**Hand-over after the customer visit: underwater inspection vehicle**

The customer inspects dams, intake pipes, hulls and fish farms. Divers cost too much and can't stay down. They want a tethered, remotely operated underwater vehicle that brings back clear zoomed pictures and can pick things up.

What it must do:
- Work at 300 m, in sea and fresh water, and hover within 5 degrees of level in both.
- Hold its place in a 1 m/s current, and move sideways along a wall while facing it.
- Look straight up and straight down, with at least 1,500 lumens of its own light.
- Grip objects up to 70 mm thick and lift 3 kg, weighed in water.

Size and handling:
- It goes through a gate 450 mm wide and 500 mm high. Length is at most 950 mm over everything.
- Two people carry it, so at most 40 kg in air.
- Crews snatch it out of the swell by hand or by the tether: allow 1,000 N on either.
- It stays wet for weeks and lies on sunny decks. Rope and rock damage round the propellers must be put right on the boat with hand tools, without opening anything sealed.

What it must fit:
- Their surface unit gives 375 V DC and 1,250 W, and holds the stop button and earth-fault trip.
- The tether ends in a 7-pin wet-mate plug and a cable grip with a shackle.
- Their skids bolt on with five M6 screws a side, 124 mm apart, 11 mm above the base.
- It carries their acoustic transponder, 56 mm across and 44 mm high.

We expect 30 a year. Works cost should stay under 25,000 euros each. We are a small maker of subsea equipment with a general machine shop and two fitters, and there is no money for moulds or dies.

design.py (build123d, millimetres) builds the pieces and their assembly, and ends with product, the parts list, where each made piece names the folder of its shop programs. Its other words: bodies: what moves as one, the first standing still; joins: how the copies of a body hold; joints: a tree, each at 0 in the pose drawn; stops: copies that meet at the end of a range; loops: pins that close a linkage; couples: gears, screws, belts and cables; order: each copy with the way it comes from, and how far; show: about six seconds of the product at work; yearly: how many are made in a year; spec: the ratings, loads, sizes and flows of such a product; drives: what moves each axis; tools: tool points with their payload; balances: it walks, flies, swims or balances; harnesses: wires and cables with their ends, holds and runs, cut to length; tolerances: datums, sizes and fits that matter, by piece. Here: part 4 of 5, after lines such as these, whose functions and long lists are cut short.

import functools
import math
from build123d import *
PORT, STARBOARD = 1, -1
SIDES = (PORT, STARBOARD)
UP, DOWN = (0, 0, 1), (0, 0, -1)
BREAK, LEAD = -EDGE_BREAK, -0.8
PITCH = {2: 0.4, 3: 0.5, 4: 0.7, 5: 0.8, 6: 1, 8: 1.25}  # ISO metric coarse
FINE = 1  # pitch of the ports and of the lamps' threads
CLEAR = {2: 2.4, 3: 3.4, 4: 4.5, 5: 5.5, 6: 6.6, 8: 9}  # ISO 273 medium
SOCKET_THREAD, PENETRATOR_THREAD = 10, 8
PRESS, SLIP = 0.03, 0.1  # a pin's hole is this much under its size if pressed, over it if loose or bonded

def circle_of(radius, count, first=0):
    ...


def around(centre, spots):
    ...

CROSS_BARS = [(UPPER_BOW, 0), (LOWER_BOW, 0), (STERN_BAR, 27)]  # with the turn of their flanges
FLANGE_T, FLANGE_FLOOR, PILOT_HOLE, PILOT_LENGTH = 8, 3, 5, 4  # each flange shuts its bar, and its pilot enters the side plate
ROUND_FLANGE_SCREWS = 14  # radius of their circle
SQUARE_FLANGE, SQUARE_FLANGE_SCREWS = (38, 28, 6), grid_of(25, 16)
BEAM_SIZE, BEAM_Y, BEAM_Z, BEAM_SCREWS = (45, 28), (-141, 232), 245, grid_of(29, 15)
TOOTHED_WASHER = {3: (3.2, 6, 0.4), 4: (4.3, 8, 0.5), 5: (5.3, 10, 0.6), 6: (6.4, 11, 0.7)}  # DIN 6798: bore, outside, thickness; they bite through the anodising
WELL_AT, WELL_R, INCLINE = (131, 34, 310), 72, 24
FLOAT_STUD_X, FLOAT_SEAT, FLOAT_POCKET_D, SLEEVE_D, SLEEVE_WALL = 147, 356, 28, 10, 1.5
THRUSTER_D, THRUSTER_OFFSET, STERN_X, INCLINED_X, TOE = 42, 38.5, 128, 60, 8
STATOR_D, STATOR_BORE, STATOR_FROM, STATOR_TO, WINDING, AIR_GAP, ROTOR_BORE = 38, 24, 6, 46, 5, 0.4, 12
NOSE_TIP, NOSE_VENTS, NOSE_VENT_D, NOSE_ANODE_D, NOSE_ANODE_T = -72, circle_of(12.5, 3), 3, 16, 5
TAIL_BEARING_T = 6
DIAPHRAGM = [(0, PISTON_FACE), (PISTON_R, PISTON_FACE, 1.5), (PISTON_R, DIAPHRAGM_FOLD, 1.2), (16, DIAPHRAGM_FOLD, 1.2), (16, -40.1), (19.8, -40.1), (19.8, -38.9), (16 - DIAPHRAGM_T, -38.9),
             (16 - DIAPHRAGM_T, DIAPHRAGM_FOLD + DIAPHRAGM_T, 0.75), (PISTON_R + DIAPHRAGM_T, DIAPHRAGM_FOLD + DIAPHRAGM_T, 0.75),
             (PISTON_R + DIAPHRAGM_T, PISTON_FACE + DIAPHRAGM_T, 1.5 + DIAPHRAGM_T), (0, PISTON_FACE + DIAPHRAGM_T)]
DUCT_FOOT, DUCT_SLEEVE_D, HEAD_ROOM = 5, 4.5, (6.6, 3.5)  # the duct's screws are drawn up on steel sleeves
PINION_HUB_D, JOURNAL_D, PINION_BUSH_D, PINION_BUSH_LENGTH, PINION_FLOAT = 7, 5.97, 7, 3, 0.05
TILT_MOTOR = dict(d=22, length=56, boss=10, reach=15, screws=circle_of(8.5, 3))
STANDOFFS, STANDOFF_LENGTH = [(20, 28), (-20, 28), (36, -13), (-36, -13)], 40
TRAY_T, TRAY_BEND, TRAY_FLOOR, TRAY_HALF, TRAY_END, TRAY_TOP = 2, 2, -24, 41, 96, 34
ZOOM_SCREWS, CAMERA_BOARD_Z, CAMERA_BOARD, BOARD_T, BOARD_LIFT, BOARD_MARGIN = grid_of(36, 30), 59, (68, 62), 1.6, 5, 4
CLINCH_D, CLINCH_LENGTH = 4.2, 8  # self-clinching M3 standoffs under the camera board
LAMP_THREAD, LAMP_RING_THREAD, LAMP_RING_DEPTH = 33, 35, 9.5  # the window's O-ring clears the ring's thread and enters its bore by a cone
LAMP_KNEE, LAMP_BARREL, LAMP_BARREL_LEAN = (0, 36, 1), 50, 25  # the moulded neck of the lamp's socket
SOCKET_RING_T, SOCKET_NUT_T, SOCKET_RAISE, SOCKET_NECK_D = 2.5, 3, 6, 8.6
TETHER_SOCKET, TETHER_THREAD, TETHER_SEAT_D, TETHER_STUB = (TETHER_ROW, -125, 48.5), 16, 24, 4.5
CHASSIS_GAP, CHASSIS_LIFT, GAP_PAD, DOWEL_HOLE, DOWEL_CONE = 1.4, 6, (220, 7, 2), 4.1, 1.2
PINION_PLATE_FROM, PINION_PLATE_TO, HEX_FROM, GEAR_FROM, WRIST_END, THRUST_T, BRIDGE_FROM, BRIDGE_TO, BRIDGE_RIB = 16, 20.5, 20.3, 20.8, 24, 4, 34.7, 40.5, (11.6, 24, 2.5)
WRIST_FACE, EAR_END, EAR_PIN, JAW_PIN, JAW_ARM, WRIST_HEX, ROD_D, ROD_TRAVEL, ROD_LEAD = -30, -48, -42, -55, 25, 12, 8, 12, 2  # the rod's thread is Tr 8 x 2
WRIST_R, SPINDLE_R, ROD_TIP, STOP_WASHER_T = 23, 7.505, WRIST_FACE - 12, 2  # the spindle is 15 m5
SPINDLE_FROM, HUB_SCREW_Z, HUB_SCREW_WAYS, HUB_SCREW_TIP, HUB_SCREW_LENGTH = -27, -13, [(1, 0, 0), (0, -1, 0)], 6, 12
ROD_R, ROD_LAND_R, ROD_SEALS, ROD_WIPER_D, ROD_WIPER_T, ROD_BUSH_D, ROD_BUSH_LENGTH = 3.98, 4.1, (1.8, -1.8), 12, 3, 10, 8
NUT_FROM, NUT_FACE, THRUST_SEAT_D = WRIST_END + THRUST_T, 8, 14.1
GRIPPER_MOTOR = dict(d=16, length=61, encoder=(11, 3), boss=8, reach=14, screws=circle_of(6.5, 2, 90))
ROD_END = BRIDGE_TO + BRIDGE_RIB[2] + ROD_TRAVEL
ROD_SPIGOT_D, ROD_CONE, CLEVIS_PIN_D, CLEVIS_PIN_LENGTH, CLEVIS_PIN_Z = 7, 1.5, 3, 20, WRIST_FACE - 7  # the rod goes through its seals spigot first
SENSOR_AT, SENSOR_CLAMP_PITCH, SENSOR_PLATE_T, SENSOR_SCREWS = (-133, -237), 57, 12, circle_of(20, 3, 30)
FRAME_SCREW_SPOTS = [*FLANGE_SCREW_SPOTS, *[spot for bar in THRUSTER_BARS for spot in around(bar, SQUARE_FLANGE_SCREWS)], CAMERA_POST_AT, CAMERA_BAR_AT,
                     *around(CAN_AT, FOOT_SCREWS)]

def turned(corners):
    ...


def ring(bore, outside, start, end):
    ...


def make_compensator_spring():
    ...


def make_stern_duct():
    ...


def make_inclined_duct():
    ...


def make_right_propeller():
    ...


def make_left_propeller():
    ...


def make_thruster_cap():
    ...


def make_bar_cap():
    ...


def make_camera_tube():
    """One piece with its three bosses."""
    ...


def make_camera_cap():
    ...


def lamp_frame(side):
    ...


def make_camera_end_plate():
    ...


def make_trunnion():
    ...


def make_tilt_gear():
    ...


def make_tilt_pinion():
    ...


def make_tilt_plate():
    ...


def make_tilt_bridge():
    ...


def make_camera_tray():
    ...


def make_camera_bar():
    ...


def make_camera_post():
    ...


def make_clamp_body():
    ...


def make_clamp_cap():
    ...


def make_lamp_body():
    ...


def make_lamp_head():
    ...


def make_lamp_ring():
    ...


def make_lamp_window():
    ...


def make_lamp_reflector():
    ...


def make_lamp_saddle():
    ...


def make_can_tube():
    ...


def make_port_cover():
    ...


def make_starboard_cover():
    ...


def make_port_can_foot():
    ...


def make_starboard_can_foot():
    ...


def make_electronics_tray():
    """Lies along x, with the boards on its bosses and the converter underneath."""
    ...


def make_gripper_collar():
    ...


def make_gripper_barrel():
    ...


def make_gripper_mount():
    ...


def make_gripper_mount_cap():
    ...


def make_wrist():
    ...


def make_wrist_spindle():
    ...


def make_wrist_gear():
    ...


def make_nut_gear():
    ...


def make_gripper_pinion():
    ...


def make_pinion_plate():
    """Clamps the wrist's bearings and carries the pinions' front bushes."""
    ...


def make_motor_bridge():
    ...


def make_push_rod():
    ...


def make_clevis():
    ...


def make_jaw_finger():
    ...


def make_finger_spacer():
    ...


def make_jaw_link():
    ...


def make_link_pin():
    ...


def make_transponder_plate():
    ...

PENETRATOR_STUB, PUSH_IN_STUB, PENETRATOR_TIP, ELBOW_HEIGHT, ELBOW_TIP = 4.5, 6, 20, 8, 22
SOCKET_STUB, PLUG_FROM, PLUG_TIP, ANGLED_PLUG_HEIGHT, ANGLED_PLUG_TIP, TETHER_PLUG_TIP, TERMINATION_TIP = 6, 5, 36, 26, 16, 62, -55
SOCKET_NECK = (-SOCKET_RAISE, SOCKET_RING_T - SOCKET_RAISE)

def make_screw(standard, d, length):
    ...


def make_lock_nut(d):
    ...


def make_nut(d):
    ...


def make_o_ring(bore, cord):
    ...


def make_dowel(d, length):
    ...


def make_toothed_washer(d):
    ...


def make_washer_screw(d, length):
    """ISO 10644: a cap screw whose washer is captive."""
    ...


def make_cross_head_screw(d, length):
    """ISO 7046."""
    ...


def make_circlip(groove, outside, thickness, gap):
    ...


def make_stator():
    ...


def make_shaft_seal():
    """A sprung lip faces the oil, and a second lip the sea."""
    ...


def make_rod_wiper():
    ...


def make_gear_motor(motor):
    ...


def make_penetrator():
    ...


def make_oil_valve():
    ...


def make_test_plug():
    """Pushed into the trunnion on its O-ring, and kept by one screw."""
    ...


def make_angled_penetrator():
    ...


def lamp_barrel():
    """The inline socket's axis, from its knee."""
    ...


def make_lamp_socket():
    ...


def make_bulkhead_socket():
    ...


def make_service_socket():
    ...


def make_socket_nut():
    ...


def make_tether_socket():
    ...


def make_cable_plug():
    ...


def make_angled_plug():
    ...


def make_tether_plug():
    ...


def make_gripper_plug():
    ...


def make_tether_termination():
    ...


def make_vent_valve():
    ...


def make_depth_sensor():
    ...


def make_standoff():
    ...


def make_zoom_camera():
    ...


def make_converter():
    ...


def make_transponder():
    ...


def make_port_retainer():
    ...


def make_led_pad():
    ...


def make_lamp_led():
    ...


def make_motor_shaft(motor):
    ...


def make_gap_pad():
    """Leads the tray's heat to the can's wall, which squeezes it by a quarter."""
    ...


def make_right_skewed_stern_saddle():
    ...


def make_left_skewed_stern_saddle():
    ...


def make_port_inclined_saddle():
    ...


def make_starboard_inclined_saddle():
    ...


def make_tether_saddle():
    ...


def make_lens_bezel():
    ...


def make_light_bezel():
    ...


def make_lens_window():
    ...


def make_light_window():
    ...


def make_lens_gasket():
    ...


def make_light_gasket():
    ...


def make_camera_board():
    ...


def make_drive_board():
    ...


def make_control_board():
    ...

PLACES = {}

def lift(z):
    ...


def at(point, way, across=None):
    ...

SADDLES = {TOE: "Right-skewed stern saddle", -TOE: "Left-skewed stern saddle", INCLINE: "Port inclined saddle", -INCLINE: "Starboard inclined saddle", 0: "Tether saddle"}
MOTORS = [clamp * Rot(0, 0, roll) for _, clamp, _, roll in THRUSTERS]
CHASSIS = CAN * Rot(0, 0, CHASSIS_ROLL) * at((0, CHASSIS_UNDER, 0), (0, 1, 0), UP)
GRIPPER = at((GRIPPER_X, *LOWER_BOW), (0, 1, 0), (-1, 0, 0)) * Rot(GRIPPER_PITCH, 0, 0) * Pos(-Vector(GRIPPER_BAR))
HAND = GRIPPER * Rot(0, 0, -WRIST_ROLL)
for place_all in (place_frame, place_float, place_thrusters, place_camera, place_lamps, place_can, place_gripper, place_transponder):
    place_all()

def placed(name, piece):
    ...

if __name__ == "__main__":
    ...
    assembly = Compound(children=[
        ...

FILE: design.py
        *placed("Compensator spring", make_compensator_spring()),  # Compensator spring
        *placed("Stern duct", make_stern_duct()),  # Stern duct
        *placed("Inclined duct", make_inclined_duct()),  # Inclined duct
        *placed("Right propeller", make_right_propeller()),  # Right propeller
        *placed("Left propeller", make_left_propeller()),  # Left propeller
        *placed("Thruster stator", make_stator()),  # Thruster stator
        *placed("Thruster rotor", ring(ROTOR_BORE, STATOR_BORE - 2 * AIR_GAP, STATOR_FROM - 2, STATOR_TO + 2)),  # Thruster rotor
        *placed("Nose bearing inner ring", ring(8, 10.6, 0, 5)),  # Nose bearing inner ring
        *placed("Nose bearing outer ring", ring(10.7, 16, 0, 5)),  # Nose bearing outer ring
        *placed("Tail bearing inner ring", ring(10, 13.8, 0, TAIL_BEARING_T)),  # Tail bearing inner ring
        *placed("Tail bearing outer ring", ring(13.9, 22, 0, TAIL_BEARING_T)),  # Tail bearing outer ring
        *placed("Shaft seal", make_shaft_seal()),  # Shaft seal
        *placed("Tail O-ring", make_o_ring(25.3, 1.5)),  # Tail O-ring
        *placed("Carrier O-ring", make_o_ring(37.5, 1.5)),  # Carrier O-ring
        *placed("Diaphragm", turned(DIAPHRAGM)),  # Diaphragm
        *placed("Nose screw", make_screw("ISO4762", 3, 10)),  # Nose screw
        *placed("Nose washer", make_toothed_washer(3)),  # Nose washer
        *placed("Thruster anode", ring(CLEAR[5], NOSE_ANODE_D, 0, NOSE_ANODE_T)),  # Thruster anode
        *placed("Thruster anode screw", make_screw("ISO7380", 5, 10)),  # Thruster anode screw
        *placed("Tail screw", make_screw("ISO4762", 3, 10)),  # Tail screw
        *placed("Duct sleeve", ring(3.2, DUCT_SLEEVE_D, 0, DUCT_FOOT)),  # Duct sleeve
        *placed("Duct screw", make_washer_screw(3, 16)),  # Duct screw
        *placed("Oil valve", make_oil_valve()),  # Oil valve
        *placed("Drive pin", make_dowel(3, 16)),  # Drive pin
        *placed("Propeller nut", make_lock_nut(6)),  # Propeller nut
        *placed("Thruster penetrator", make_penetrator()),  # Thruster penetrator
        *placed("Right-skewed stern saddle", make_right_skewed_stern_saddle()),  # Right-skewed stern saddle
        *placed("Left-skewed stern saddle", make_left_skewed_stern_saddle()),  # Left-skewed stern saddle
        *placed("Port inclined saddle", make_port_inclined_saddle()),  # Port inclined saddle
        *placed("Starboard inclined saddle", make_starboard_inclined_saddle()),  # Starboard inclined saddle
        *placed("Tether saddle", make_tether_saddle()),  # Tether saddle
        *placed("Thruster cap", make_thruster_cap()),  # Thruster cap
        *placed("Saddle pin", make_dowel(5, 22)),  # Saddle pin
        *placed("Bar cap", make_bar_cap()),  # Bar cap
        *placed("Thruster cap screw", make_screw("ISO4762", 4, 20)),  # Thruster cap screw
        *placed("Bar cap screw", make_screw("ISO4762", 4, 20)),  # Bar cap screw
        *placed("Tether termination", make_tether_termination()),  # Tether termination
        *placed("Camera tube", make_camera_tube()),  # Camera tube
        *placed("Lens bezel", make_lens_bezel()),  # Lens bezel
        *placed("Light bezel", make_light_bezel()),  # Light bezel
        *placed("Lens window", make_lens_window()),  # Lens window
        *placed("Light window", make_light_window()),  # Light window
        *placed("Lens gasket", make_lens_gasket()),  # Lens gasket
        *placed("Light gasket", make_light_gasket()),  # Light gasket
        *placed("Lens O-ring", make_o_ring(45, 2)),  # Lens O-ring
        *placed("Light O-ring", make_o_ring(36, 2)),  # Light O-ring
        *placed("Lens cushion ring", make_o_ring(60, 1.5)),  # Lens cushion ring
        *placed("Light cushion ring", make_o_ring(47, 1.5)),  # Light cushion ring
        *placed("Bezel screw", make_cross_head_screw(3, 20)),  # Bezel screw
        *placed("Camera cap", make_camera_cap()),  # Camera cap
        *placed("Camera cap screw", make_screw("ISO10642", 3, 12)),  # Camera cap screw
        *placed("Camera O-ring", make_o_ring(91.5, 2.5)),  # Camera O-ring
        *placed("Trunnion O-ring", make_o_ring(15.6, 2)),  # Trunnion O-ring
        *placed("Tilt bush", turned([(8.06, 0), (9.03, 0, BREAK), (9.03, 5), (8.06, 5, BREAK)])),  # Tilt bush
        *placed("Tilt bearing inner ring", ring(12, 17.1, 0, 8)),  # Tilt bearing inner ring
        *placed("Tilt bearing outer ring", ring(17.2, 28, 0, 8)),  # Tilt bearing outer ring
        *placed("Tilt circlip", make_circlip(24.4, 29.4, 1.2, 6)),  # Tilt circlip
        *placed("Trunnion", make_trunnion()),  # Trunnion
        *placed("Trunnion screw", make_screw("ISO7380", 4, 10)),  # Trunnion screw
        *placed("Camera penetrator", make_angled_penetrator()),  # Camera penetrator
        *placed("Test plug", make_test_plug()),  # Test plug
        *placed("Keeper screw", make_screw("ISO7380", 4, 8)),  # Keeper screw
        *placed("Camera end plate", make_camera_end_plate()),  # Camera end plate
        *placed("Camera post", make_camera_post()),  # Camera post
        *placed("Camera bar", make_camera_bar()),  # Camera bar
        *placed("Clamp body", make_clamp_body()),  # Clamp body
        *placed("Clamp cap", make_clamp_cap()),  # Clamp cap
        *placed("Clamp hinge screw", make_screw("ISO7380", 4, 16)),  # Clamp hinge screw
        *placed("Clamp hinge nut", make_nut(4)),  # Clamp hinge nut
        *placed("Clamp nut", make_lock_nut(4)),  # Clamp nut
        *placed("Camera clamp bolt", make_screw("ISO4762", 4, 40)),  # Camera clamp bolt
        *placed("Clamp spacer", ring(4.3, 8, 0, 8)),  # Clamp spacer
        *placed("Clamp fixing screw", make_screw("ISO7380", 4, 25)),  # Clamp fixing screw
        *placed("Tilt gear", make_tilt_gear()),  # Tilt gear
        *placed("Tilt pinion", make_tilt_pinion()),  # Tilt pinion
        *placed("Tilt plate", make_tilt_plate()),  # Tilt plate
        *placed("Tilt bridge", make_tilt_bridge()),  # Tilt bridge
        *placed("Tilt bridge screw", make_screw("ISO4762", 3, 12)),  # Tilt bridge screw
        *placed("Tilt stop pin", make_dowel(5, 12)),  # Tilt stop pin
        *placed("Gear set screw", make_screw("ISO4026", 4, 5)),  # Gear set screw
        *placed("Tilt motor", make_gear_motor(TILT_MOTOR)),  # Tilt motor
        *placed("Tilt motor shaft", make_motor_shaft(TILT_MOTOR)),  # Tilt motor shaft
        *placed("Motor screw", make_screw("ISO4762", 2, 6)),  # Motor screw
        *placed("Camera tray", make_camera_tray()),  # Camera tray
        *placed("Tray standoff", make_standoff()),  # Tray standoff
        *placed("Tray screw", make_screw("ISO4762", 3, 8)),  # Tray screw
        *placed("Zoom camera", make_zoom_camera()),  # Zoom camera
        *placed("Zoom camera screw", make_screw("ISO7380", 3, 6)),  # Zoom camera screw
        *placed("Board standoff", ring(3, CLINCH_D, 0, CLINCH_LENGTH)),  # Board standoff
        *placed("Camera board", make_camera_board()),  # Camera board
        *placed("Camera board screw", make_screw("ISO7380", 3, 6)),  # Camera board screw
        *placed("LED board", make_lamp_led()),  # LED board
        *placed("LED screw", make_screw("ISO7380", 3, 6)),  # LED screw
        *placed("LED pad", make_led_pad()),  # LED pad
        *placed("Lamp body", make_lamp_body()),  # Lamp body
        *placed("Lamp head", make_lamp_head()),  # Lamp head
        *placed("Lamp ring", make_lamp_ring()),  # Lamp ring
        *placed("Lamp window", make_lamp_window()),  # Lamp window
        *placed("Lamp reflector", make_lamp_reflector()),  # Lamp reflector
        *placed("Lamp LED", make_lamp_led()),  # Lamp LED
        *placed("Lamp window O-ring", make_o_ring(29.3, 1.5)),  # Lamp window O-ring
        *placed("Lamp O-ring", make_o_ring(31.3, 1.5)),  # Lamp O-ring
        *placed("Lamp socket", make_lamp_socket()),  # Lamp socket
        *placed("Lamp plug", make_cable_plug()),  # Lamp plug
        *placed("Lamp plug ferrule", ring(12, 14.6, 21, 24)),  # Lamp plug ferrule
        *placed("Lamp saddle", make_lamp_saddle()),  # Lamp saddle
        *placed("Lamp saddle screw", make_screw("ISO7380", 4, 12)),  # Lamp saddle screw
        *placed("Can tube", make_can_tube()),  # Can tube
        *placed("Port cover", make_port_cover()),  # Port cover
        *placed("Starboard cover", make_starboard_cover()),  # Starboard cover
        *placed("Port can foot", make_port_can_foot()),  # Port can foot
        *placed("Starboard can foot", make_starboard_can_foot()),  # Starboard can foot
        *placed("Cover O-ring", make_o_ring(84.5, 2.5)),  # Cover O-ring
        *placed("Tie rod", make_screw("ROD", 5, 350)),  # Tie rod
        *placed("Tie rod washer", ring(5.3, 10, 0, 1)),  # Tie rod washer
        *placed("Tie rod nut", make_lock_nut(5)),  # Tie rod nut
        *placed("Cover screw", make_screw("ISO7380", 5, 16)),  # Cover screw
        *placed("Vent valve", make_vent_valve()),  # Vent valve
        *placed("Depth sensor", make_depth_sensor()),  # Depth sensor
        *placed("Electronics tray", make_electronics_tray()),  # Electronics tray
        *placed("Tray dowel", make_dowel(4, 14)),  # Tray dowel
        *placed("Earth washer", make_toothed_washer(4)),  # Earth washer
        *placed("Cover washer", make_toothed_washer(5)),  # Cover washer
        *placed("Bond washer", make_toothed_washer(3)),  # Bond washer
        *placed("Bond screw", make_screw("ISO4762", 3, 12)),  # Bond screw
        *placed("Earth stud", make_screw("ISO7380", 4, 8)),  # Earth stud
        *placed("Gap pad", make_gap_pad()),  # Gap pad
        *placed("Drive board", make_drive_board()),  # Drive board
        *placed("Control board", make_control_board()),  # Control board
        *placed("Board screw", make_screw("ISO7380", 3, 10)),  # Board screw
        *placed("Power converter", make_converter()),  # Power converter
        *placed("Converter screw", make_screw("ISO4762", 3, 10)),  # Converter screw
        *placed("Bulkhead socket", make_bulkhead_socket()),  # Bulkhead socket
        *placed("Lamp bulkhead socket", make_service_socket()),  # Lamp bulkhead socket
        *placed("Camera bulkhead socket", make_service_socket()),  # Camera bulkhead socket
        *placed("Transponder bulkhead socket", make_service_socket()),  # Transponder bulkhead socket
        *placed("Gripper bulkhead socket", make_service_socket()),  # Gripper bulkhead socket
        *placed("Socket nut", make_socket_nut()),  # Socket nut
        *placed("Socket sealing ring", ring(SOCKET_NECK_D - 0.8, 14, 0, SOCKET_RING_T)),  # Socket sealing ring
        *placed("Tether socket", make_tether_socket()),  # Tether socket
        *placed("Thruster plug", make_cable_plug()),  # Thruster plug
        *placed("Lamp angled plug", make_angled_plug()),  # Lamp angled plug
        *placed("Camera angled plug", make_angled_plug()),  # Camera angled plug
        *placed("Transponder angled plug", make_angled_plug()),  # Transponder angled plug
        *placed("Gripper angled plug", make_angled_plug()),  # Gripper angled plug
        *placed("Tether plug", make_tether_plug()),  # Tether plug
        *placed("Gripper collar", make_gripper_collar()),  # Gripper collar
        *placed("Gripper barrel", make_gripper_barrel()),  # Gripper barrel
        *placed("Gripper mount", make_gripper_mount()),  # Gripper mount
        *placed("Gripper mount cap", make_gripper_mount_cap()),  # Gripper mount cap
        *placed("Motor bridge", make_motor_bridge()),  # Motor bridge
        *placed("Mount screw", make_screw("ISO4762", 3, 16)),  # Mount screw
        *placed("Mount cap screw", make_washer_screw(5, 30)),  # Mount cap screw
        *placed("Bridge screw", make_screw("ISO4762", 3, 30)),  # Bridge screw
        *placed("Bridge dowel", make_dowel(2, 8)),  # Bridge dowel
        *placed("Pinion plate", make_pinion_plate()),  # Pinion plate
        *placed("Pinion bush", ring(6.05, PINION_BUSH_D + PRESS, 0, PINION_BUSH_LENGTH)),  # Pinion bush
        *placed("Barrel O-ring", make_o_ring(41.4, 2)),  # Barrel O-ring
        *placed("Wrist O-ring", make_o_ring(14.6, 2)),  # Wrist O-ring
        *placed("Gripper socket", make_bulkhead_socket()),  # Gripper socket
        *placed("Gripper plug", make_gripper_plug()),  # Gripper plug
        *placed("Wrist bearing inner ring", ring(15, 19.2, 0, 7)),  # Wrist bearing inner ring
        *placed("Wrist bearing outer ring", ring(19.3, 28, 0, 7)),  # Wrist bearing outer ring
        *placed("Wrist motor", make_gear_motor(GRIPPER_MOTOR)),  # Wrist motor
        *placed("Wrist motor shaft", make_motor_shaft(GRIPPER_MOTOR)),  # Wrist motor shaft
        *placed("Grip motor", make_gear_motor(GRIPPER_MOTOR)),  # Grip motor
        *placed("Grip motor shaft", make_motor_shaft(GRIPPER_MOTOR)),  # Grip motor shaft
        *placed("Gripper motor screw", make_screw("ISO4762", 2, 8)),  # Gripper motor screw
        *placed("Gripper pinion", make_gripper_pinion()),  # Gripper pinion
        *placed("Nut gear", make_nut_gear()),  # Nut gear
        *placed("Thrust bearing shaft race", ring(8.05, 13.8, 0, THRUST_T / 2)),  # Thrust bearing shaft race
        *placed("Thrust bearing housing race", ring(8.2, 14, THRUST_T / 2, THRUST_T)),  # Thrust bearing housing race
        *placed("Wrist", make_wrist()),  # Wrist
        *placed("Wrist spindle", make_wrist_spindle()),  # Wrist spindle
        *placed("Hub screw", make_screw("ISO4026", 5, HUB_SCREW_LENGTH)),  # Hub screw
        *placed("Push rod", make_push_rod()),  # Push rod
        *placed("Clevis", make_clevis()),  # Clevis
        *placed("Wrist circlip", make_circlip(14.3, 18.7, 1, 3.3)),  # Wrist circlip
        *placed("Wrist gear", make_wrist_gear()),  # Wrist gear
        *placed("Rod O-ring", make_o_ring(7.6, 1.5)),  # Rod O-ring
        *placed("Rod bush", ring(8.03, ROD_BUSH_D + PRESS, 0, ROD_BUSH_LENGTH)),  # Rod bush
        *placed("Rod wiper", make_rod_wiper()),  # Rod wiper
        *placed("Clevis pin", make_dowel(CLEVIS_PIN_D, CLEVIS_PIN_LENGTH)),  # Clevis pin
        *placed("Stop washer", ring(3.2, 10, 0, STOP_WASHER_T)),  # Stop washer
        *placed("Stop screw", make_screw("ISO4762", 3, 6)),  # Stop screw
        *placed("Jaw finger", make_jaw_finger()),  # Jaw finger
        *placed("Finger spacer", make_finger_spacer()),  # Finger spacer
        *placed("Jaw link", make_jaw_link()),  # Jaw link
        *placed("Link pin", make_link_pin()),  # Link pin
        *placed("Pin clip", make_circlip(4, 9, 0.7, 3.4)),  # Pin clip
        *placed("Transponder", make_transponder()),  # Transponder
        *placed("Port cap retainer", make_port_retainer()),  # Port cap retainer
        *placed("Transponder plate", make_transponder_plate()),  # Transponder plate
        *placed("Transponder screw", make_screw("ISO7380", 4, 20)),  # Transponder screw
        *placed("Transponder washer", ring(4.3, 9, 0, 0.8)),  # Transponder washer
        *placed("Transponder clamp bolt", make_screw("ISO4762", 4, 55)),  # Transponder clamp bolt
    ])

# ======== The product
ALUMINIUM, STAINLESS, ACETAL, NITRILE = "aluminium 6061-T6", "stainless steel 316", "acetal (POM)", "rubber NBR"
BLACK_ANODISED, GOLD_ANODISED, SILVER_ANODISED = "#201e20 anodised aluminium", "#d4a017 anodised aluminium", "#d6d6d4 anodised aluminium"
BRIGHT, BLACK_PLASTIC, BLACK_RUBBER, RED_RUBBER = "stainless steel", "black plastic", "black rubber", "#d2452c rubber"
GREY_ANODISED = "#b0b2b3 anodised aluminium"
THRUSTER_MOTOR_NAME = "frameless brushless motor 38 x 40, 48 V 150 W, 0.5 N m at 2800 rpm"
TILT_MOTOR_NAME = "planetary gear motor 22 mm, 24 V, 690:1, 9 rpm, 1.3 N m, encoder"  # the trunnions' seals take 2 N m at full depth
WRIST_MOTOR_NAME = "planetary gear motor 16 x 64, 24 V 0.35 A, 330:1, 35 rpm, 0.9 N m, encoder"  # four stages on a short motor of 5 mN m
GRIP_MOTOR_NAME = "planetary gear motor 16 x 64, 24 V 0.65 A, 44:1, 230 rpm, 0.38 N m, encoder"  # two stages on a long motor of 11 mN m
TRANSPONDER_NAME = "acoustic positioning transponder, 24 V 3 W, RS-485, 750 m"
LAMP_PLUG_NAME = "wet-mate plug with locking sleeve, 2 pins"


def thread(male, d, start, end, pitch=None, frame=Pos()):
    return {"male": male, "d": d, "pitch": pitch or PITCH[d], "from": spot(frame, 0, 0, start), "to": spot(frame, 0, 0, end)}


def spot(frame, *point):
    return [round(v, 3) for v in (frame * Pos(*point)).position]


def heading(frame, *way):
    return [round(v, 6) for v in (frame * Pos(*(way or UP))).position - frame.position]


def tapped(spots, d, start, end):
    return [thread(False, d, start, end, frame=Pos(x, y)) for x, y in spots]


def made(folder, material, finish, *threads):
    return {"folder": folder, "material": material, "finish": finish, **({"threads": list(threads)} if threads else {})}


def unit(name, material, finish, grams, *threads, **more):
    return {"bought": name, "material": material, "finish": finish, "grams": grams, **({"threads": list(threads)} if threads else {}), **more}


def standard(name):
    return {"bought": name, "material": STAINLESS, "finish": BRIGHT}


def toothed_washer(d):
    return unit(f"serrated lock washer DIN 6798 J {TOOTHED_WASHER[d][0]}, A4", STAINLESS, BRIGHT, round(0.0022 * d ** 3, 2))


def bulkhead(pins, rating):
    return unit(f"keyed underwater bulkhead socket M10 x 1 with O-ring and leads, {pins} pins, {rating}", STAINLESS, BRIGHT, 18,
                thread(True, SOCKET_THREAD, 0, -SOCKET_STUB, FINE), thread(True, 12, 4, 14, FINE))


def service_socket(pins):
    return unit(f"keyed underwater bulkhead socket with adjustable stud end M10 x 1 and leads, {pins} pins, {SERVICE_RATING}", STAINLESS, BRIGHT, 20,
                thread(True, SOCKET_THREAD, SOCKET_NECK[0], -SOCKET_RAISE - SOCKET_STUB, FINE), thread(True, SOCKET_THREAD, 0, SOCKET_NECK[1], FINE), thread(True, 12, 4, 14, FINE))


def o_ring(size):
    return {"bought": f"ORING {size}", "material": NITRILE}


PENETRATOR_STUD, SLEEVE_THREAD = thread(True, PENETRATOR_THREAD, 0, -PENETRATOR_STUB, FINE), thread(False, 12, PLUG_FROM, 14, FINE)
LAMP_SOCKET_THREAD = thread(True, 12, 4, 14, FINE, lamp_barrel() * lift(LAMP_BARREL))
ZOOM_THREADS = [thread(False, 3, 0, 6, frame=at((x, TRAY_FLOOR + TRAY_T, z), (0, 1, 0))) for x, z in ZOOM_SCREWS]
STUD_HOLES = [thread(False, 6, 0, -15, frame=at((0, BEAM_SIZE[1] / 2, side * FLOAT_STUD_X), (0, 1, 0))) for side in SIDES]
SERVICE_PINS, SERVICE_RATING = {"Lamp": 2, "Camera": 6, "Transponder": 4, "Gripper": 10}, "60 V 2 A"
PIECES = {
    # Frame
    "Side plate": made("side_plate", ALUMINIUM, BLACK_ANODISED),
    "Cross bar": made("cross_bar", ALUMINIUM, BLACK_ANODISED),
    "Stern bar": made("stern_bar", ALUMINIUM, BLACK_ANODISED),
    "Round flange": made("round_flange", ALUMINIUM, BLACK_ANODISED),
    "Thruster bar": made("thruster_bar", STAINLESS, BRIGHT),
    "Middle bar": made("middle_bar", STAINLESS, BRIGHT),
    "Square flange": made("square_flange", STAINLESS, BRIGHT),
    "Bow beam": made("bow_beam", ACETAL, BLACK_PLASTIC, *STUD_HOLES),
    "Stern beam": made("stern_beam", ALUMINIUM, BLACK_ANODISED, *STUD_HOLES),
    "Spine": made("spine", ALUMINIUM, BLACK_ANODISED),
    "Spine screw": standard("ISO4762 M6x60"),
    "Spine washer": standard("ISO7089 M6"),
    "Tether eye": unit("swivelling lifting eye M8, 150 kg in every direction, stainless A4", STAINLESS, BRIGHT, 54, thread(True, 8, 0, -13)),
    "Trim weight": made("trim_weight", STAINLESS, BRIGHT),
    "Trim screw": standard("ISO4762 M6x20"),
    "Ballast block": made("ballast_block", ACETAL, BLACK_PLASTIC),
    "Ballast rod": made("ballast_rod", STAINLESS, BRIGHT),
    "Ballast collar": made("ballast_collar", ACETAL, BLACK_PLASTIC),
    "Frame screw": standard("ISO7380 M5x20"),
    "Frame washer": toothed_washer(5),
    "Block screw": standard("ISO7380 M5x25"),
    "Beam screw": standard("ISO7380 M6x25"),
    "Beam washer": toothed_washer(6),
    "Collar screw": standard("ISO4762 M4x10"),
    "Anode": unit("zinc disc anode 30 x 10", "zinc", "zinc", 48),
    "Anode screw": standard("ISO7380 M6x20"),
    # Float and handle
    "Float": made("float", "foam", "#f0c80a paint"),
    "Float sleeve": made("float_sleeve", ALUMINIUM, BLACK_ANODISED),
    "Belly float": made("belly_float", "foam", "black paint"),
    "Lifting bar": made("lifting_bar", ALUMINIUM, BLACK_ANODISED),
    "Lifting sleeve": made("lifting_sleeve", ALUMINIUM, BLACK_ANODISED),
    "Lifting screw": standard("ISO4762 M8x120"),
    "Lug sleeve": made("lug_sleeve", ALUMINIUM, BLACK_ANODISED),
    "Handle": made("handle", ALUMINIUM, BLACK_ANODISED),
    "Handle lug": made("handle_lug", "stainless steel 17-4PH", BRIGHT),  # aged like the link pins
    "Float stud": standard("ROD M6x125"),
    "Float washer": unit("large washer ISO 7093 M6, A4", STAINLESS, BRIGHT, 2.8),
    "Float nut": standard("ISO7040 M6"),
    "Stud cap": unit("nylon thread cap M6 x 20", "PA6", "white plastic", 0.7, thread(False, 6, 0, 14)),
    "Lug washer": standard("ISO7089 M8"),
    "Lug nut": standard("ISO7040 M8"),
    "Handle washer": standard("DIN137 M5"),
    "Handle screw": standard("ISO4762 M5x20"),
    # Thrusters
    "Thruster housing": made("thruster_housing", ALUMINIUM, GREY_ANODISED),
    "Thruster nose": made("thruster_nose", ALUMINIUM, GREY_ANODISED),
    "Thruster tail": made("thruster_tail", ALUMINIUM, BLACK_ANODISED),
    "Bearing carrier": made("bearing_carrier", ALUMINIUM, "aluminium"),
    "Thruster shaft": made("thruster_shaft", STAINLESS, BRIGHT),
    "Compensator piston": made("compensator_piston", ACETAL, "white plastic"),
    "Compensator spring": made("compensator_spring", "stainless steel 304", BRIGHT),
    "Stern duct": made("stern_duct", "ASA", BLACK_PLASTIC),
    "Inclined duct": made("inclined_duct", "ASA", "#3a3836 plastic"),
    "Right propeller": made("right_propeller", ACETAL, BLACK_PLASTIC),
    "Left propeller": made("left_propeller", ACETAL, BLACK_PLASTIC),
    "Thruster stator": unit(THRUSTER_MOTOR_NAME, "laminated silicon steel", "copper", 235),
    "Thruster rotor": unit(THRUSTER_MOTOR_NAME, "steel ring with neodymium magnets", "nickel", 102),
    "Nose bearing inner ring": {"bought": "BEARING 688"},
    "Nose bearing outer ring": {"bought": "BEARING 688"},
    "Tail bearing inner ring": {"bought": "BEARING 6900"},
    "Tail bearing outer ring": {"bought": "BEARING 6900"},
    "Shaft seal": unit("rotary shaft seal 9 x 22 x 7, type AS, nbr, stainless spring", NITRILE, BLACK_RUBBER, 5.1),
    "Tail O-ring": o_ring("25.3x1.5"),
    "Carrier O-ring": o_ring("37.5x1.5"),
    "Diaphragm": unit("rolling diaphragm, bore 32, piston 27, fabric-reinforced nbr", NITRILE, BLACK_RUBBER, 2.5),
    "Nose screw": standard("ISO4762 M3x10"),
    "Nose washer": toothed_washer(3),
    "Thruster anode": unit("zinc disc anode 16 x 5", "zinc", "zinc", 6.3),
    "Thruster anode screw": standard("ISO7380 M5x10"),
    "Tail screw": standard("ISO4762 M3x10"),
    "Duct sleeve": unit("spacer sleeve 3.2 x 4.5 x 5, A4", STAINLESS, BRIGHT, 0.3),
    "Duct screw": unit("cap screw M3 x 16 with captive washer, ISO 10644, A4", STAINLESS, BRIGHT, 1.4, thread(True, 3, -1, -15.4)),
    "Oil valve": unit("self-sealing fill and bleed coupling M5 with O-ring, A4", STAINLESS, BRIGHT, 2.5, thread(True, 5, 0, -4.5)),
    "Drive pin": standard("ISO2338 3x16"),
    "Propeller nut": standard("ISO7040 M6"),
    "Thruster penetrator": unit("moulded cable penetrator M8 x 1 with O-ring, 3 cores", STAINLESS, BRIGHT, 12, PENETRATOR_STUD),
    "Right-skewed stern saddle": made("right_skewed_stern_saddle", ACETAL, BLACK_PLASTIC),
    "Left-skewed stern saddle": made("left_skewed_stern_saddle", ACETAL, BLACK_PLASTIC),
    "Port inclined saddle": made("port_inclined_saddle", ACETAL, BLACK_PLASTIC),
    "Starboard inclined saddle": made("starboard_inclined_saddle", ACETAL, BLACK_PLASTIC),
    "Tether saddle": made("tether_saddle", ACETAL, BLACK_PLASTIC),
    "Thruster cap": made("thruster_cap", ACETAL, BLACK_PLASTIC),
    "Saddle pin": standard("ISO2338 5x22"),
    "Bar cap": made("bar_cap", ALUMINIUM, BLACK_ANODISED),
    "Thruster cap screw": standard("ISO4762 M4x20"),
    "Bar cap screw": standard("ISO4762 M4x20"),
    "Tether termination": unit("tether termination with wet-mate socket, 600 V 10 A, 7 pins", "acetal (POM)", BLACK_PLASTIC, 160),
    # Camera
    "Camera tube": made("camera_tube", ALUMINIUM, "#38332f anodised aluminium"),
    "Lens bezel": made("lens_bezel", ALUMINIUM, BLACK_ANODISED),
    "Light bezel": made("light_bezel", ALUMINIUM, BLACK_ANODISED),
    "Lens window": made("lens_window", "acrylic", "clear"),
    "Light window": made("light_window", "acrylic", "clear"),
    "Lens gasket": made("lens_gasket", "silicone", RED_RUBBER),
    "Light gasket": made("light_gasket", "silicone", RED_RUBBER),
    "Lens O-ring": o_ring("45x2"),
    "Light O-ring": o_ring("36x2"),
    "Lens cushion ring": {**o_ring("60x1.5"), "material": "silicone", "finish": RED_RUBBER},
    "Light cushion ring": {**o_ring("47x1.5"), "material": "silicone", "finish": RED_RUBBER},

    "Bezel screw": unit("countersunk cross-recess screw ISO 7046 M3 x 20, A4, black", STAINLESS, "blackened steel", 1.1, thread(True, 3, -1.7, -20)),
    "Camera cap": made("camera_cap", ALUMINIUM, "#38332f anodised aluminium"),
    "Camera cap screw": standard("ISO10642 M3x12"),
    "Camera O-ring": o_ring("91.5x2.5"),
    "Trunnion O-ring": o_ring("15.6x2"),
    "Tilt bush": unit("polymer plain bearing 16 x 18 x 5, bore E10 when pressed in", ACETAL, "grey plastic", 0.4),
    "Tilt bearing inner ring": {"bought": "BEARING 6001"},
    "Tilt bearing outer ring": {"bought": "BEARING 6001"},
    "Tilt circlip": unit("bore circlip DIN 472 28 x 1.2, groove 29.4 x 1.3", "spring steel", "blackened steel", 1.8, flexible=True),
    "Trunnion": made("trunnion", STAINLESS, BRIGHT),
    "Trunnion screw": standard("ISO7380 M4x10"),
    "Camera penetrator": unit("moulded right-angle cable penetrator, push-in 8 with O-ring and one-screw flange, 6 cores", STAINLESS, BLACK_PLASTIC, 14),
    "Test plug": unit("vacuum test plug, push-in 8 with O-ring and one-screw flange", STAINLESS, BRIGHT, 7),
    "Keeper screw": standard("ISO7380 M4x8"),
    "Camera end plate": made("camera_end_plate", ALUMINIUM, BLACK_ANODISED),
    "Camera post": made("camera_post", ALUMINIUM, BLACK_ANODISED),
    "Camera bar": made("camera_bar", ALUMINIUM, BLACK_ANODISED),
    "Clamp body": made("clamp_body", ALUMINIUM, BLACK_ANODISED),
    "Clamp cap": made("clamp_cap", ALUMINIUM, BLACK_ANODISED),
    "Clamp hinge screw": standard("ISO7380 M4x16"),
    "Clamp hinge nut": standard("ISO4032 M4"),
    "Clamp nut": standard("ISO10511 M4"),
    "Camera clamp bolt": standard("ISO4762 M4x40"),
    "Clamp spacer": unit("spacer sleeve 4.3 x 8 x 8", ALUMINIUM, BLACK_ANODISED, 0.8),
    "Clamp fixing screw": standard("ISO7380 M4x25"),
    "Tilt gear": made("tilt_gear", "phosphor bronze", "bronze"),
    "Tilt pinion": made("tilt_pinion", "stainless steel 303", BRIGHT),
    "Tilt plate": made("tilt_plate", ALUMINIUM, "aluminium"),
    "Tilt bridge": made("tilt_bridge", ALUMINIUM, "aluminium"),
    "Tilt bridge screw": standard("ISO4762 M3x12"),
    "Tilt stop pin": standard("ISO2338 5x12"),
    "Gear set screw": standard("ISO4026 M4x5"),
    "Tilt motor": unit(TILT_MOTOR_NAME, "steel", "steel", 105, *tapped(TILT_MOTOR["screws"], 2, 0, -5)),
    "Tilt motor shaft": unit(TILT_MOTOR_NAME, "steel", "steel", 2),
    "Motor screw": standard("ISO4762 M2x6"),
    "Camera tray": made("camera_tray", "aluminium 5052-H32", "aluminium"),
    "Tray standoff": unit("brass hexagon pillar M3 x 40 with stud", "brass", "brass", 8.5, thread(True, 3, 0, -6), thread(False, 3, STANDOFF_LENGTH, STANDOFF_LENGTH - 8)),
    "Tray screw": standard("ISO4762 M3x8"),
    "Zoom camera": unit("colour zoom camera block 10x, 12 V 3 W", "ABS", "dark grey plastic", 150, *ZOOM_THREADS),
    "Zoom camera screw": standard("ISO7380 M3x6"),
    "Board standoff": standard("STANDOFF M3x8"),
    "Camera board": made("camera_board", "FR4", "green"),
    "Camera board screw": standard("ISO7380 M3x6"),
    "LED board": unit("LED module 24 V 6 W 900 lm, metal core, with driver and thermal roll-back", "aluminium", "#f2e6a0 plastic", 4),
    "LED screw": standard("ISO7380 M3x6"),
    "LED pad": unit("insulating thermal pad 31 x 0.5, 3 W/mK", "silicone", "grey rubber", 1),
    # Lamps
    "Lamp body": made("lamp_body", ALUMINIUM, GOLD_ANODISED, thread(False, LAMP_THREAD, 25, 33, FINE)),
    "Lamp head": made("lamp_head", ALUMINIUM, GOLD_ANODISED, thread(True, LAMP_THREAD, 24.5, 31, FINE), thread(False, LAMP_RING_THREAD, 2, LAMP_RING_DEPTH, FINE)),
    "Lamp ring": made("lamp_ring", ALUMINIUM, SILVER_ANODISED, thread(True, LAMP_RING_THREAD, 3.6, 8, FINE)),
    "Lamp window": made("lamp_window", "acrylic", "clear"),
    "Lamp reflector": made("lamp_reflector", ALUMINIUM, "polished aluminium"),
    "Lamp LED": unit("LED module 24 V 10 W 1000 lm, metal core, with driver and thermal roll-back", "aluminium", "#f2e6a0 plastic", 4),
    "Lamp window O-ring": o_ring("29.3x1.5"),
    "Lamp O-ring": o_ring("31.3x1.5"),
    "Lamp socket": unit("right-angle penetrator M8 x 1 with inline wet-mate socket, 2 pins", ACETAL, BLACK_PLASTIC, 30, PENETRATOR_STUD, LAMP_SOCKET_THREAD),
    "Lamp plug": unit(LAMP_PLUG_NAME, ACETAL, BLACK_PLASTIC, 12, SLEEVE_THREAD),
    "Lamp plug ferrule": unit(LAMP_PLUG_NAME, STAINLESS, BRIGHT, 1.3),
    "Lamp saddle": made("lamp_saddle", ALUMINIUM, BLACK_ANODISED),
    "Lamp saddle screw": standard("ISO7380 M4x12"),
    # Electronics can
    "Can tube": made("can_tube", ALUMINIUM, BLACK_ANODISED),
    "Port cover": made("port_cover", ALUMINIUM, BLACK_ANODISED),
    "Starboard cover": made("starboard_cover", ALUMINIUM, BLACK_ANODISED),
    "Port can foot": made("port_can_foot", ALUMINIUM, BLACK_ANODISED),
    "Starboard can foot": made("starboard_can_foot", ALUMINIUM, BLACK_ANODISED),
    "Cover O-ring": o_ring("84.5x2.5"),
    "Tie rod": standard("ROD M5x350"),
    "Tie rod washer": standard("ISO7089 M5"),
    "Tie rod nut": standard("ISO7040 M5"),
    "Cover screw": standard("ISO7380 M5x16"),
    "Cover washer": toothed_washer(5),
    "Bond washer": toothed_washer(3),
    "Bond screw": standard("ISO4762 M3x12"),
    "Vent valve": unit("pressure relief and vacuum test valve M10 x 1 with O-ring", ALUMINIUM, BLACK_ANODISED, 28, thread(True, SOCKET_THREAD, 0, -7, FINE)),
    "Depth sensor": unit("depth and temperature sensor 50 bar, I2C 3.3 V, M10 x 1 with O-ring", STAINLESS, BRIGHT, 22, thread(True, SOCKET_THREAD, 0, -7, FINE)),
    "Electronics tray": made("electronics_tray", ALUMINIUM, "aluminium"),
    "Tray dowel": standard("ISO2338 4x14"),
    "Earth washer": toothed_washer(4),
    "Earth stud": standard("ISO7380 M4x8"),
    "Gap pad": unit("thermal gap filler pad 220 x 7 x 2, 6 W/mK, adhesive on one face", "silicone", "grey rubber", 8),
    "Drive board": made("drive_board", "FR4", "green"),
    "Control board": made("control_board", "FR4", "green"),
    "Board screw": standard("ISO7380 M3x10"),
    "Power converter": unit("isolated DC/DC power supply, 375 V to 48 V 1500 W and 24 V 100 W, with input filter and fuse", "aluminium", "dark grey plastic", 380),
    "Converter screw": standard("ISO4762 M3x10"),
    "Bulkhead socket": bulkhead(3, "250 V 10 A"),
    "Thruster plug": unit("underwater plug with locking sleeve, 3 pins, 250 V 10 A", ACETAL, BLACK_PLASTIC, 12, SLEEVE_THREAD),
    **{f"{service} bulkhead socket": service_socket(pins) for service, pins in SERVICE_PINS.items()},
    "Socket nut": unit("thin hexagon lock nut M10 x 1, 14 across flats, A4", STAINLESS, BRIGHT, 2.2, thread(False, SOCKET_THREAD, 0, SOCKET_NUT_T, FINE)),
    "Socket sealing ring": unit("nbr sealing ring in an A4 retaining cup, for an adjustable stud end M10 x 1, 250 bar", NITRILE, BRIGHT, 0.6),
    **{f"{service} angled plug": unit(f"right-angle underwater plug with locking sleeve, {pins} pins, {SERVICE_RATING}", ACETAL, BLACK_PLASTIC, 14, SLEEVE_THREAD) for service, pins in SERVICE_PINS.items()},
    "Tether socket": unit("keyed underwater power bulkhead socket M16 x 1 with O-ring and leads, 7 pins, 600 V 10 A", STAINLESS, BRIGHT, 36,
                          thread(True, TETHER_THREAD, 0, -TETHER_STUB, FINE), thread(True, 18, 4, 14, FINE)),
    "Tether plug": unit("underwater power plug with long locking sleeve, 7 pins, 600 V 10 A", ACETAL, "#c0202a plastic", 45, thread(False, 18, PLUG_FROM, 14, FINE)),
    # Gripper
    "Gripper collar": made("gripper_collar", ALUMINIUM, BLACK_ANODISED),
    "Gripper barrel": made("gripper_barrel", ALUMINIUM, BLACK_ANODISED),
    "Gripper mount": made("gripper_mount", ALUMINIUM, BLACK_ANODISED),
    "Gripper mount cap": made("gripper_mount_cap", ALUMINIUM, BLACK_ANODISED),
    "Motor bridge": made("motor_bridge", ALUMINIUM, "aluminium"),
    "Mount screw": standard("ISO4762 M3x16"),
    "Mount cap screw": unit("cap screw M5 x 30 with captive washer, ISO 10644, A4", STAINLESS, BRIGHT, 6, thread(True, 5, -7, -29)),
    "Bridge screw": standard("ISO4762 M3x30"),
    "Bridge dowel": standard("ISO2338 2x8"),
    "Pinion plate": made("pinion_plate", ALUMINIUM, "aluminium"),
    "Pinion bush": unit("polymer plain bearing 6 x 7 x 3, 80 MPa", "PA6-GF30", "grey plastic", 0.1),
    "Barrel O-ring": o_ring("41.4x2"),
    "Wrist O-ring": o_ring("14.6x2"),
    "Gripper socket": bulkhead(SERVICE_PINS["Gripper"], SERVICE_RATING),
    "Gripper plug": unit(f"underwater plug with locking sleeve, 10 pins, {SERVICE_RATING}", ACETAL, BLACK_PLASTIC, 12, SLEEVE_THREAD),
    "Wrist bearing inner ring": {"bought": "BEARING 6902"},
    "Wrist bearing outer ring": {"bought": "BEARING 6902"},
    "Wrist motor": unit(WRIST_MOTOR_NAME, "steel", "steel", 68, *tapped(GRIPPER_MOTOR["screws"], 2, 0, -5)),
    "Wrist motor shaft": unit(WRIST_MOTOR_NAME, "steel", "steel", 2),
    "Grip motor": unit(GRIP_MOTOR_NAME, "steel", "steel", 70, *tapped(GRIPPER_MOTOR["screws"], 2, 0, -5)),
    "Grip motor shaft": unit(GRIP_MOTOR_NAME, "steel", "steel", 2),
    "Gripper motor screw": standard("ISO4762 M2x8"),
    "Gripper pinion": made("gripper_pinion", "alloy steel 42CrMo4", "blackened steel"),
    "Nut gear": made("nut_gear", "phosphor bronze", "bronze", thread(False, ROD_D, 0, NUT_FACE, ROD_LEAD)),
    "Thrust bearing shaft race": unit("thrust ball bearing F8-14M, 8 x 14 x 4", "bearing steel", "steel", 1),
    "Thrust bearing housing race": unit("thrust ball bearing F8-14M, 8 x 14 x 4", "bearing steel", "steel", 1),
    "Wrist": made("wrist", ALUMINIUM, BLACK_ANODISED),
    "Wrist spindle": made("wrist_spindle", STAINLESS, BRIGHT),
    "Hub screw": standard("ISO4026 M5x12"),
    "Push rod": made("push_rod", STAINLESS, BRIGHT, thread(True, ROD_D, WRIST_END, ROD_END, ROD_LEAD)),
    "Clevis": made("clevis", ALUMINIUM, BLACK_ANODISED),
    "Wrist circlip": unit("shaft circlip DIN 471 15 x 1, groove 14.3 x 1.1", "spring steel", "blackened steel", 0.7, flexible=True),
    "Wrist gear": made("wrist_gear", "alloy steel 42CrMo4", "blackened steel"),
    "Rod O-ring": o_ring("7.6x1.5"),
    "Rod bush": unit("polymer plain bearing 8 x 10 x 8, for use under water, bore E10 when pressed in", ACETAL, "grey plastic", 0.3),
    "Rod wiper": unit("rod wiper 8 x 12 x 3, nbr", NITRILE, BLACK_RUBBER, 0.2),
    "Clevis pin": standard("ISO2338 3x20"),
    "Stop washer": unit("thick washer 3.2 x 10 x 2, A4", STAINLESS, BRIGHT, 1.1),
    "Stop screw": standard("ISO4762 M3x6"),
    "Jaw finger": made("jaw_finger", ALUMINIUM, BLACK_ANODISED),
    "Finger spacer": made("finger_spacer", ACETAL, BLACK_PLASTIC),
    "Jaw link": made("jaw_link", ALUMINIUM, SILVER_ANODISED),
    "Link pin": made("link_pin", "stainless steel 17-4PH", BRIGHT),  # the bar is bought aged, in condition H1150
    "Pin clip": standard("DIN6799 4"),
    # Transponder
    "Transponder": unit(TRANSPONDER_NAME, ALUMINIUM, BLACK_ANODISED, 225, *tapped(SENSOR_SCREWS, 4, 0, 10)),
    "Port cap retainer": unit(TRANSPONDER_NAME, "PP", "#1560c8 plastic", 1),
    "Transponder plate": made("transponder_plate", ACETAL, BLACK_PLASTIC),
    "Transponder screw": standard("ISO7380 M4x20"),
    "Transponder washer": standard("ISO7089 M4"),
    "Transponder clamp bolt": standard("ISO4762 M4x55"),
}


def copies(name, k=0, of=1):
    """The k-th share of a piece's copies."""
    count = len(PLACES[name]) // of
    return [f"{name}-{k * count + n + 1}" for n in range(count)]


def every(*names, k=0, of=1):
    return [copy for name in names for copy in copies(name, k, of)]


def where(copy):
    name, _, number = copy.rpartition("-")
    return PLACES[name][int(number) - 1]


def put(what, way=UP, travel=30):
    """A step whose way in is given in the first copy's own frame."""
    what = [what] if isinstance(what, str) else what
    return {"put": what, "from": heading(where(what[0]), *way), "travel": travel}


def each(what, way=UP, travel=30):
    return [put(copy, way, travel) for copy in what]


def stretched(what):
    """O-rings are opened over their spigots, or folded into their grooves."""
    return {"put": what, "in_place": "opened"}


def group(name, steps, way, travel):
    return [{"group": name, "steps": steps}, {"put": [f"@{name}"], "from": list(way), "travel": travel}]


def bearing(name, n):
    return [f"{name} inner ring-{n}", f"{name} outer ring-{n}"]


def propeller(k):
    return f"{'Left' if k % 2 else 'Right'} propeller-{k // 2 + 1}"


SADDLE_COPIES = [f"{SADDLES[skew]}-{n}" for skew, n in ((TOE, 1), (-TOE, 1), (-TOE, 2), (TOE, 2), (INCLINE, 1), (-INCLINE, 1), (0, 1))]
FLANGED_BARS = {"Round flange": every("Cross bar", "Stern bar"), "Square flange": every("Thruster bar", "Middle bar")}
SADDLE_BARS = [bar for bar in FLANGED_BARS["Square flange"] for _ in SIDES] + ["Stern bar-1"]
TO_PORT, TO_STARBOARD, AFT, AHEAD, GRIPPER_AHEAD = (1, 0, 0), (-1, 0, 0), (0, 1, 0), (0, -1, 0), heading(GRIPPER, *DOWN)


def thruster_steps(k):
    own, n, axis = lambda name: copies(name, k, 6), k + 1, heading(MOTORS[k])
    spindle = [put(own("Thruster shaft")), put(own("Thruster rotor"), DOWN, 100), put(bearing("Tail bearing", 2 * n - 1), UP, 70), put(bearing("Tail bearing", 2 * n), UP, 70),
               *group(f"tail {n}", [put(own("Thruster tail")), stretched(own("Tail O-ring"))], axis, 90), put(own("Shaft seal"), DOWN, 50),
               put(own("Drive pin"), UP, 20), put(bearing("Nose bearing", n), DOWN)]
    return [put(own("Thruster housing")), put(own("Thruster stator"), DOWN, 100), put(own("Thruster penetrator")), *group(f"spindle {n}", spindle, axis, 120), put(own("Tail screw")),
            *group(f"carrier {n}", [put(own("Bearing carrier")), stretched(own("Carrier O-ring"))], heading(MOTORS[k], *DOWN), 30),
            put(own("Diaphragm"), DOWN), put(own("Compensator piston"), DOWN), put(own("Compensator spring"), DOWN),
            put(own("Thruster nose"), DOWN, 40), put(own("Nose washer")), put(own("Nose screw")), put(own("Thruster anode")), put(own("Thruster anode screw")),
            put(f"Stern duct-{n}" if k < 4 else f"Inclined duct-{n - 4}", UP, 80), put(own("Duct sleeve")), put(own("Duct screw")),
            put(propeller(k), UP, 60), put(own("Propeller nut")), put(own("Oil valve"))]


def welded_bar(flange, k):
    return [put(FLANGED_BARS[flange][k]), *each(copies(flange, k, 3), DOWN)]


def saddle_steps(k):
    """A thruster, or the tether's termination, goes into its clamp, and the clamp onto its bar."""
    away = heading(where(SADDLE_COPIES[k]), 0, 1, 0)
    load = group(f"thruster {k + 1}", thruster_steps(k), away, 100) if k < 6 else [put("Tether termination-1", (0, 1, 0), 50)]
    return [put(f"Saddle pin-{k + 1}", DOWN),
            *group(f"clamp {k + 1}", [put(SADDLE_COPIES[k]), *load, put(f"Thruster cap-{k + 1}", (0, 1, 0), 70), put(copies("Thruster cap screw", k, 7))], away, 80),
            put(f"Bar cap-{k + 1}"), put(copies("Bar cap screw", k, 9))]


def clamp_steps(k, bolt):
    return [put(f"Clamp cap-{k + 1}", (0, -1, 0)), put(f"Clamp hinge screw-{k + 1}"), put(f"Clamp hinge nut-{k + 1}", UP, 9), put(bolt, UP, 60)]


def lamp_steps(k):
    own = lambda name: copies(name, k, 2)
    head = [put(own("Lamp head")), put(own("Lamp reflector")), stretched(own("Lamp O-ring")),
            *group(f"lamp window {k + 1}", [put(own("Lamp window")), stretched(own("Lamp window O-ring"))], heading(lamp_frame(PORT), *DOWN), 30), put(own("Lamp ring"), DOWN)]
    return [put(own("Lamp body")), put(own("Lamp socket")), put(own("Lamp LED")), put(copies("LED screw", k + 2, 4)),
            *group(f"lamp head {k + 1}", head, heading(lamp_frame(PORT), *DOWN), 30)]


def camera_cap_steps(k):
    own = lambda name: copies(name, k, 2)
    return [put(own("Camera cap")), stretched(own("Camera O-ring")), stretched(own("Trunnion O-ring")), put(own("Tilt bush")),
            put(bearing("Tilt bearing", k + 1), DOWN), put(own("Tilt circlip")), put(own("Trunnion"), UP, 60)]


def camera_steps():
    tray = [put("Camera tray-1"), put(copies("Board standoff"), DOWN), put(["Tilt motor-1", "Tilt motor shaft-1"], DOWN), put(copies("Motor screw")),
            *group("tilt plate", [put("Tilt plate-1"), put("Pinion bush-1"), put(copies("Bridge dowel", 0, 2))], TO_STARBOARD, 30), put("Tilt pinion-1", DOWN),
            *group("tilt bridge", [put("Tilt bridge-1"), put("Pinion bush-2")], TO_STARBOARD, 30), put(copies("Tilt bridge screw"))]
    chassis = [*camera_cap_steps(1), *group("tilt gear", [put("Tilt gear-1"), put("Tilt stop pin-1")], TO_PORT, 30), put("Gear set screw-1"), put(copies("Tray standoff")),
               *group("camera tray", tray, TO_PORT, 40), put(copies("Tray screw")), put("Zoom camera-1", (0, 1, 0), 60), put(copies("Zoom camera screw")),
               put("Camera board-1"), put(copies("Camera board screw"))]
    steps = [put("Camera tube-1"), *group("camera chassis", chassis, TO_STARBOARD, 240),
             put(copies("LED pad")), put(copies("LED board")), put(copies("LED screw", 0, 2)), *group("port camera cap", camera_cap_steps(0), TO_PORT, 50)]
    steps += [put(copies("Camera cap screw", k, 2)) for k in (0, 1)]
    steps += [put(every(f"Lens {part}", f"Light {part}")) for part in ("O-ring", "window", "cushion ring", "gasket", "bezel")] + [put(copies("Bezel screw"))]
    for k, out in enumerate((TO_PORT, TO_STARBOARD)):
        own = lambda name: copies(name, k, 2)
        cheek = [put(own("Camera end plate")), put(own("Clamp spacer")),
                 *group(f"camera clamp {k + 1}", [put(f"Clamp body-{k + 1}"), *clamp_steps(k, own("Camera clamp bolt")), put(f"Clamp nut-{k + 1}")], out, 30),
                 put(own("Clamp fixing screw")), put(own("Camera post"), DOWN, 40), put(own("Lamp saddle")), put(own("Lamp saddle screw"))]
        steps += [*group(f"camera cheek {k + 1}", cheek, out, 30), put(own("Trunnion screw")), put("Test plug-1" if k else "Camera penetrator-1"), put(own("Keeper screw")),
                  *group(f"lamp {k + 1}", lamp_steps(k), out, 50), put(f"Bar cap-{k + 8}"), put(copies("Bar cap screw", k + 7, 9))]
    return steps + [put("Camera bar-1", UP, 370)]


def can_steps():
    tray = [put("Electronics tray-1"), *each(copies("Tray dowel")), *each(copies("Gap pad")), put("Power converter-1", DOWN), put(copies("Converter screw")),
            put(every("Drive board", "Control board")), put(copies("Board screw"))]
    aimed = [step for n, socket in enumerate(every(*[f"{service} bulkhead socket" for service in SERVICE_PINS]), 1)
             for step in group(f"service socket {n}", [put(socket), put(f"Socket nut-{n}", DOWN), stretched([f"Socket sealing ring-{n}"])], heading(where(socket)), 30)]
    steps = [put("Can tube-1"), *aimed, *each(every("Bulkhead socket", "Tether socket")),
             {"group": "electronics", "steps": tray}, {"put": ["@electronics"], "path": [heading(CHASSIS, 0, 0, CHASSIS_LIFT), [-320, 0, 0]]}]
    for k, name, fittings, out in ((1, "Starboard", every("Depth sensor", "Earth washer", "Earth stud"), TO_STARBOARD), (0, "Port", copies("Vent valve"), TO_PORT)):
        steps += group(f"{name.lower()} cover", [put(f"{name} cover-1"), stretched(copies("Cover O-ring", k, 2)), *each(fittings)], out, 40)
    steps += [put("Bond washer-1"), put("Bond screw-1"), put(copies("Tie rod"), UP, 360)]
    for k, name in enumerate(("Port", "Starboard")):
        steps += [put(copies("Tie rod washer", k, 2)), put(copies("Tie rod nut", k, 2)), put(f"{name} can foot-1", (0, -1, 0)), put(copies("Cover washer", k, 2)), put(copies("Cover screw", k, 2))]
    return steps


def gripper_steps():
    bridge = [put("Motor bridge-1"), put(copies("Pinion bush", 2, 3), DOWN), put(["Wrist motor-1", "Wrist motor shaft-1"], DOWN), put(["Grip motor-1", "Grip motor shaft-1"], DOWN),
              put(copies("Gripper motor screw"))]
    plate = [put("Pinion plate-1"), put(copies("Pinion bush", 1, 3)), put(copies("Bridge dowel", 1, 2))]
    spindle = [put("Wrist spindle-1"), stretched(copies("Rod O-ring")), put("Rod bush-1", DOWN), put("Rod bush-2"), put("Rod wiper-1", DOWN)]
    wrist = [put("Wrist-1"), put(["Link pin-1", "Link pin-3"]), *group("wrist spindle", spindle, heading(GRIPPER), 30), *each(copies("Hub screw"))]
    port_jaw = [put("Jaw finger-1"), put("Link pin-2"), put("Finger spacer-1"), put("Finger spacer-2", DOWN)]
    starboard_jaw = [put("Link pin-4"), put("Finger spacer-3"), put("Jaw finger-2"), put("Jaw finger-3", DOWN)]
    thrust = lambda n: [f"Thrust bearing shaft race-{n}", f"Thrust bearing housing race-{n}"]
    return [put("Gripper collar-1"), stretched(every("Wrist O-ring", "Barrel O-ring")), put(bearing("Wrist bearing", 1)), put(bearing("Wrist bearing", 2)),
            *group("wrist", wrist, GRIPPER_AHEAD, 50), put("Wrist circlip-1"), *group("pinion plate", plate, heading(GRIPPER), 30), put("Wrist gear-1"), put("Gripper pinion-1"),
            put("Push rod-1", UP, 80), put("Clevis-1", DOWN), put("Clevis pin-1"), put(thrust(1), DOWN), put("Nut gear-1"), put("Gripper pinion-2", DOWN), put(thrust(2)),
            *group("motor bridge", bridge, heading(GRIPPER), 50), put(copies("Bridge screw"), UP, 100),
            put("Stop washer-1", UP, 50), put("Stop screw-1", UP, 50), *group("port jaw", port_jaw, GRIPPER_AHEAD, 30), *group("starboard jaw", starboard_jaw, heading(HAND, 1, 0, 0), 60),
            put("Link pin-5"), *each(copies("Jaw link")), *each(copies("Pin clip"), (0, -1, 0), 8),
            *group("barrel", [put("Gripper barrel-1"), put("Gripper socket-1")], heading(GRIPPER), 100)]


def bow_steps():
    return [*welded_bar("Round flange", 1), put(["Clamp body-3", "Clamp body-4"], (0, 1, 0)), put(["Clamp cap-3", "Clamp cap-4"], (0, -1, 0)),
            put("Clamp hinge nut-4", (0, 1, 0)), *each(["Clamp hinge screw-3", "Clamp hinge screw-4"], UP, 17), put("Clamp hinge nut-3"),
            *group("transponder", [put("Transponder plate-1"), put(["Transponder-1", "Port cap retainer-1"]), put(copies("Transponder screw"))], UP, 30),
            put(copies("Transponder clamp bolt"), UP, 60), put(copies("Transponder washer")), put(copies("Clamp nut", 1, 2)),
            put("Gripper mount-1"), put("Gripper mount cap-1", DOWN), put(copies("Mount cap screw"), UP, 35),
            *group("gripper", gripper_steps(), GRIPPER_AHEAD, 150), put(copies("Mount screw"))]


def ballast_steps(k):
    collars, blocks = copies("Ballast collar", k, 2), copies("Ballast block", k, 2)
    return [put(f"Ballast rod-{k + 1}"), *each(collars, UP, 170), put(copies("Collar screw", k, 2)), *each(blocks, DOWN)]


def screwed(spots):
    """The frame screws at these places of the starboard plate."""
    return put([copy for copy, place_on_plate in zip(copies("Frame screw", 1, 2), FRAME_SCREW_SPOTS) if place_on_plate in spots])


def bar_screwed(bar):
    turns = dict(CROSS_BARS)
    return screwed(around(bar, circle_of(ROUND_FLANGE_SCREWS, 4, turns[bar]) if bar in turns else SQUARE_FLANGE_SCREWS))


def piloted(name, steps, aft):
    """A bar comes from ahead or astern, and then its pilot enters the starboard plate."""
    return [{"group": name, "steps": steps}, {"put": [f"@{name}"], "path": [[PILOT_LENGTH + 1, 0, 0], [0, aft, 0]]}]
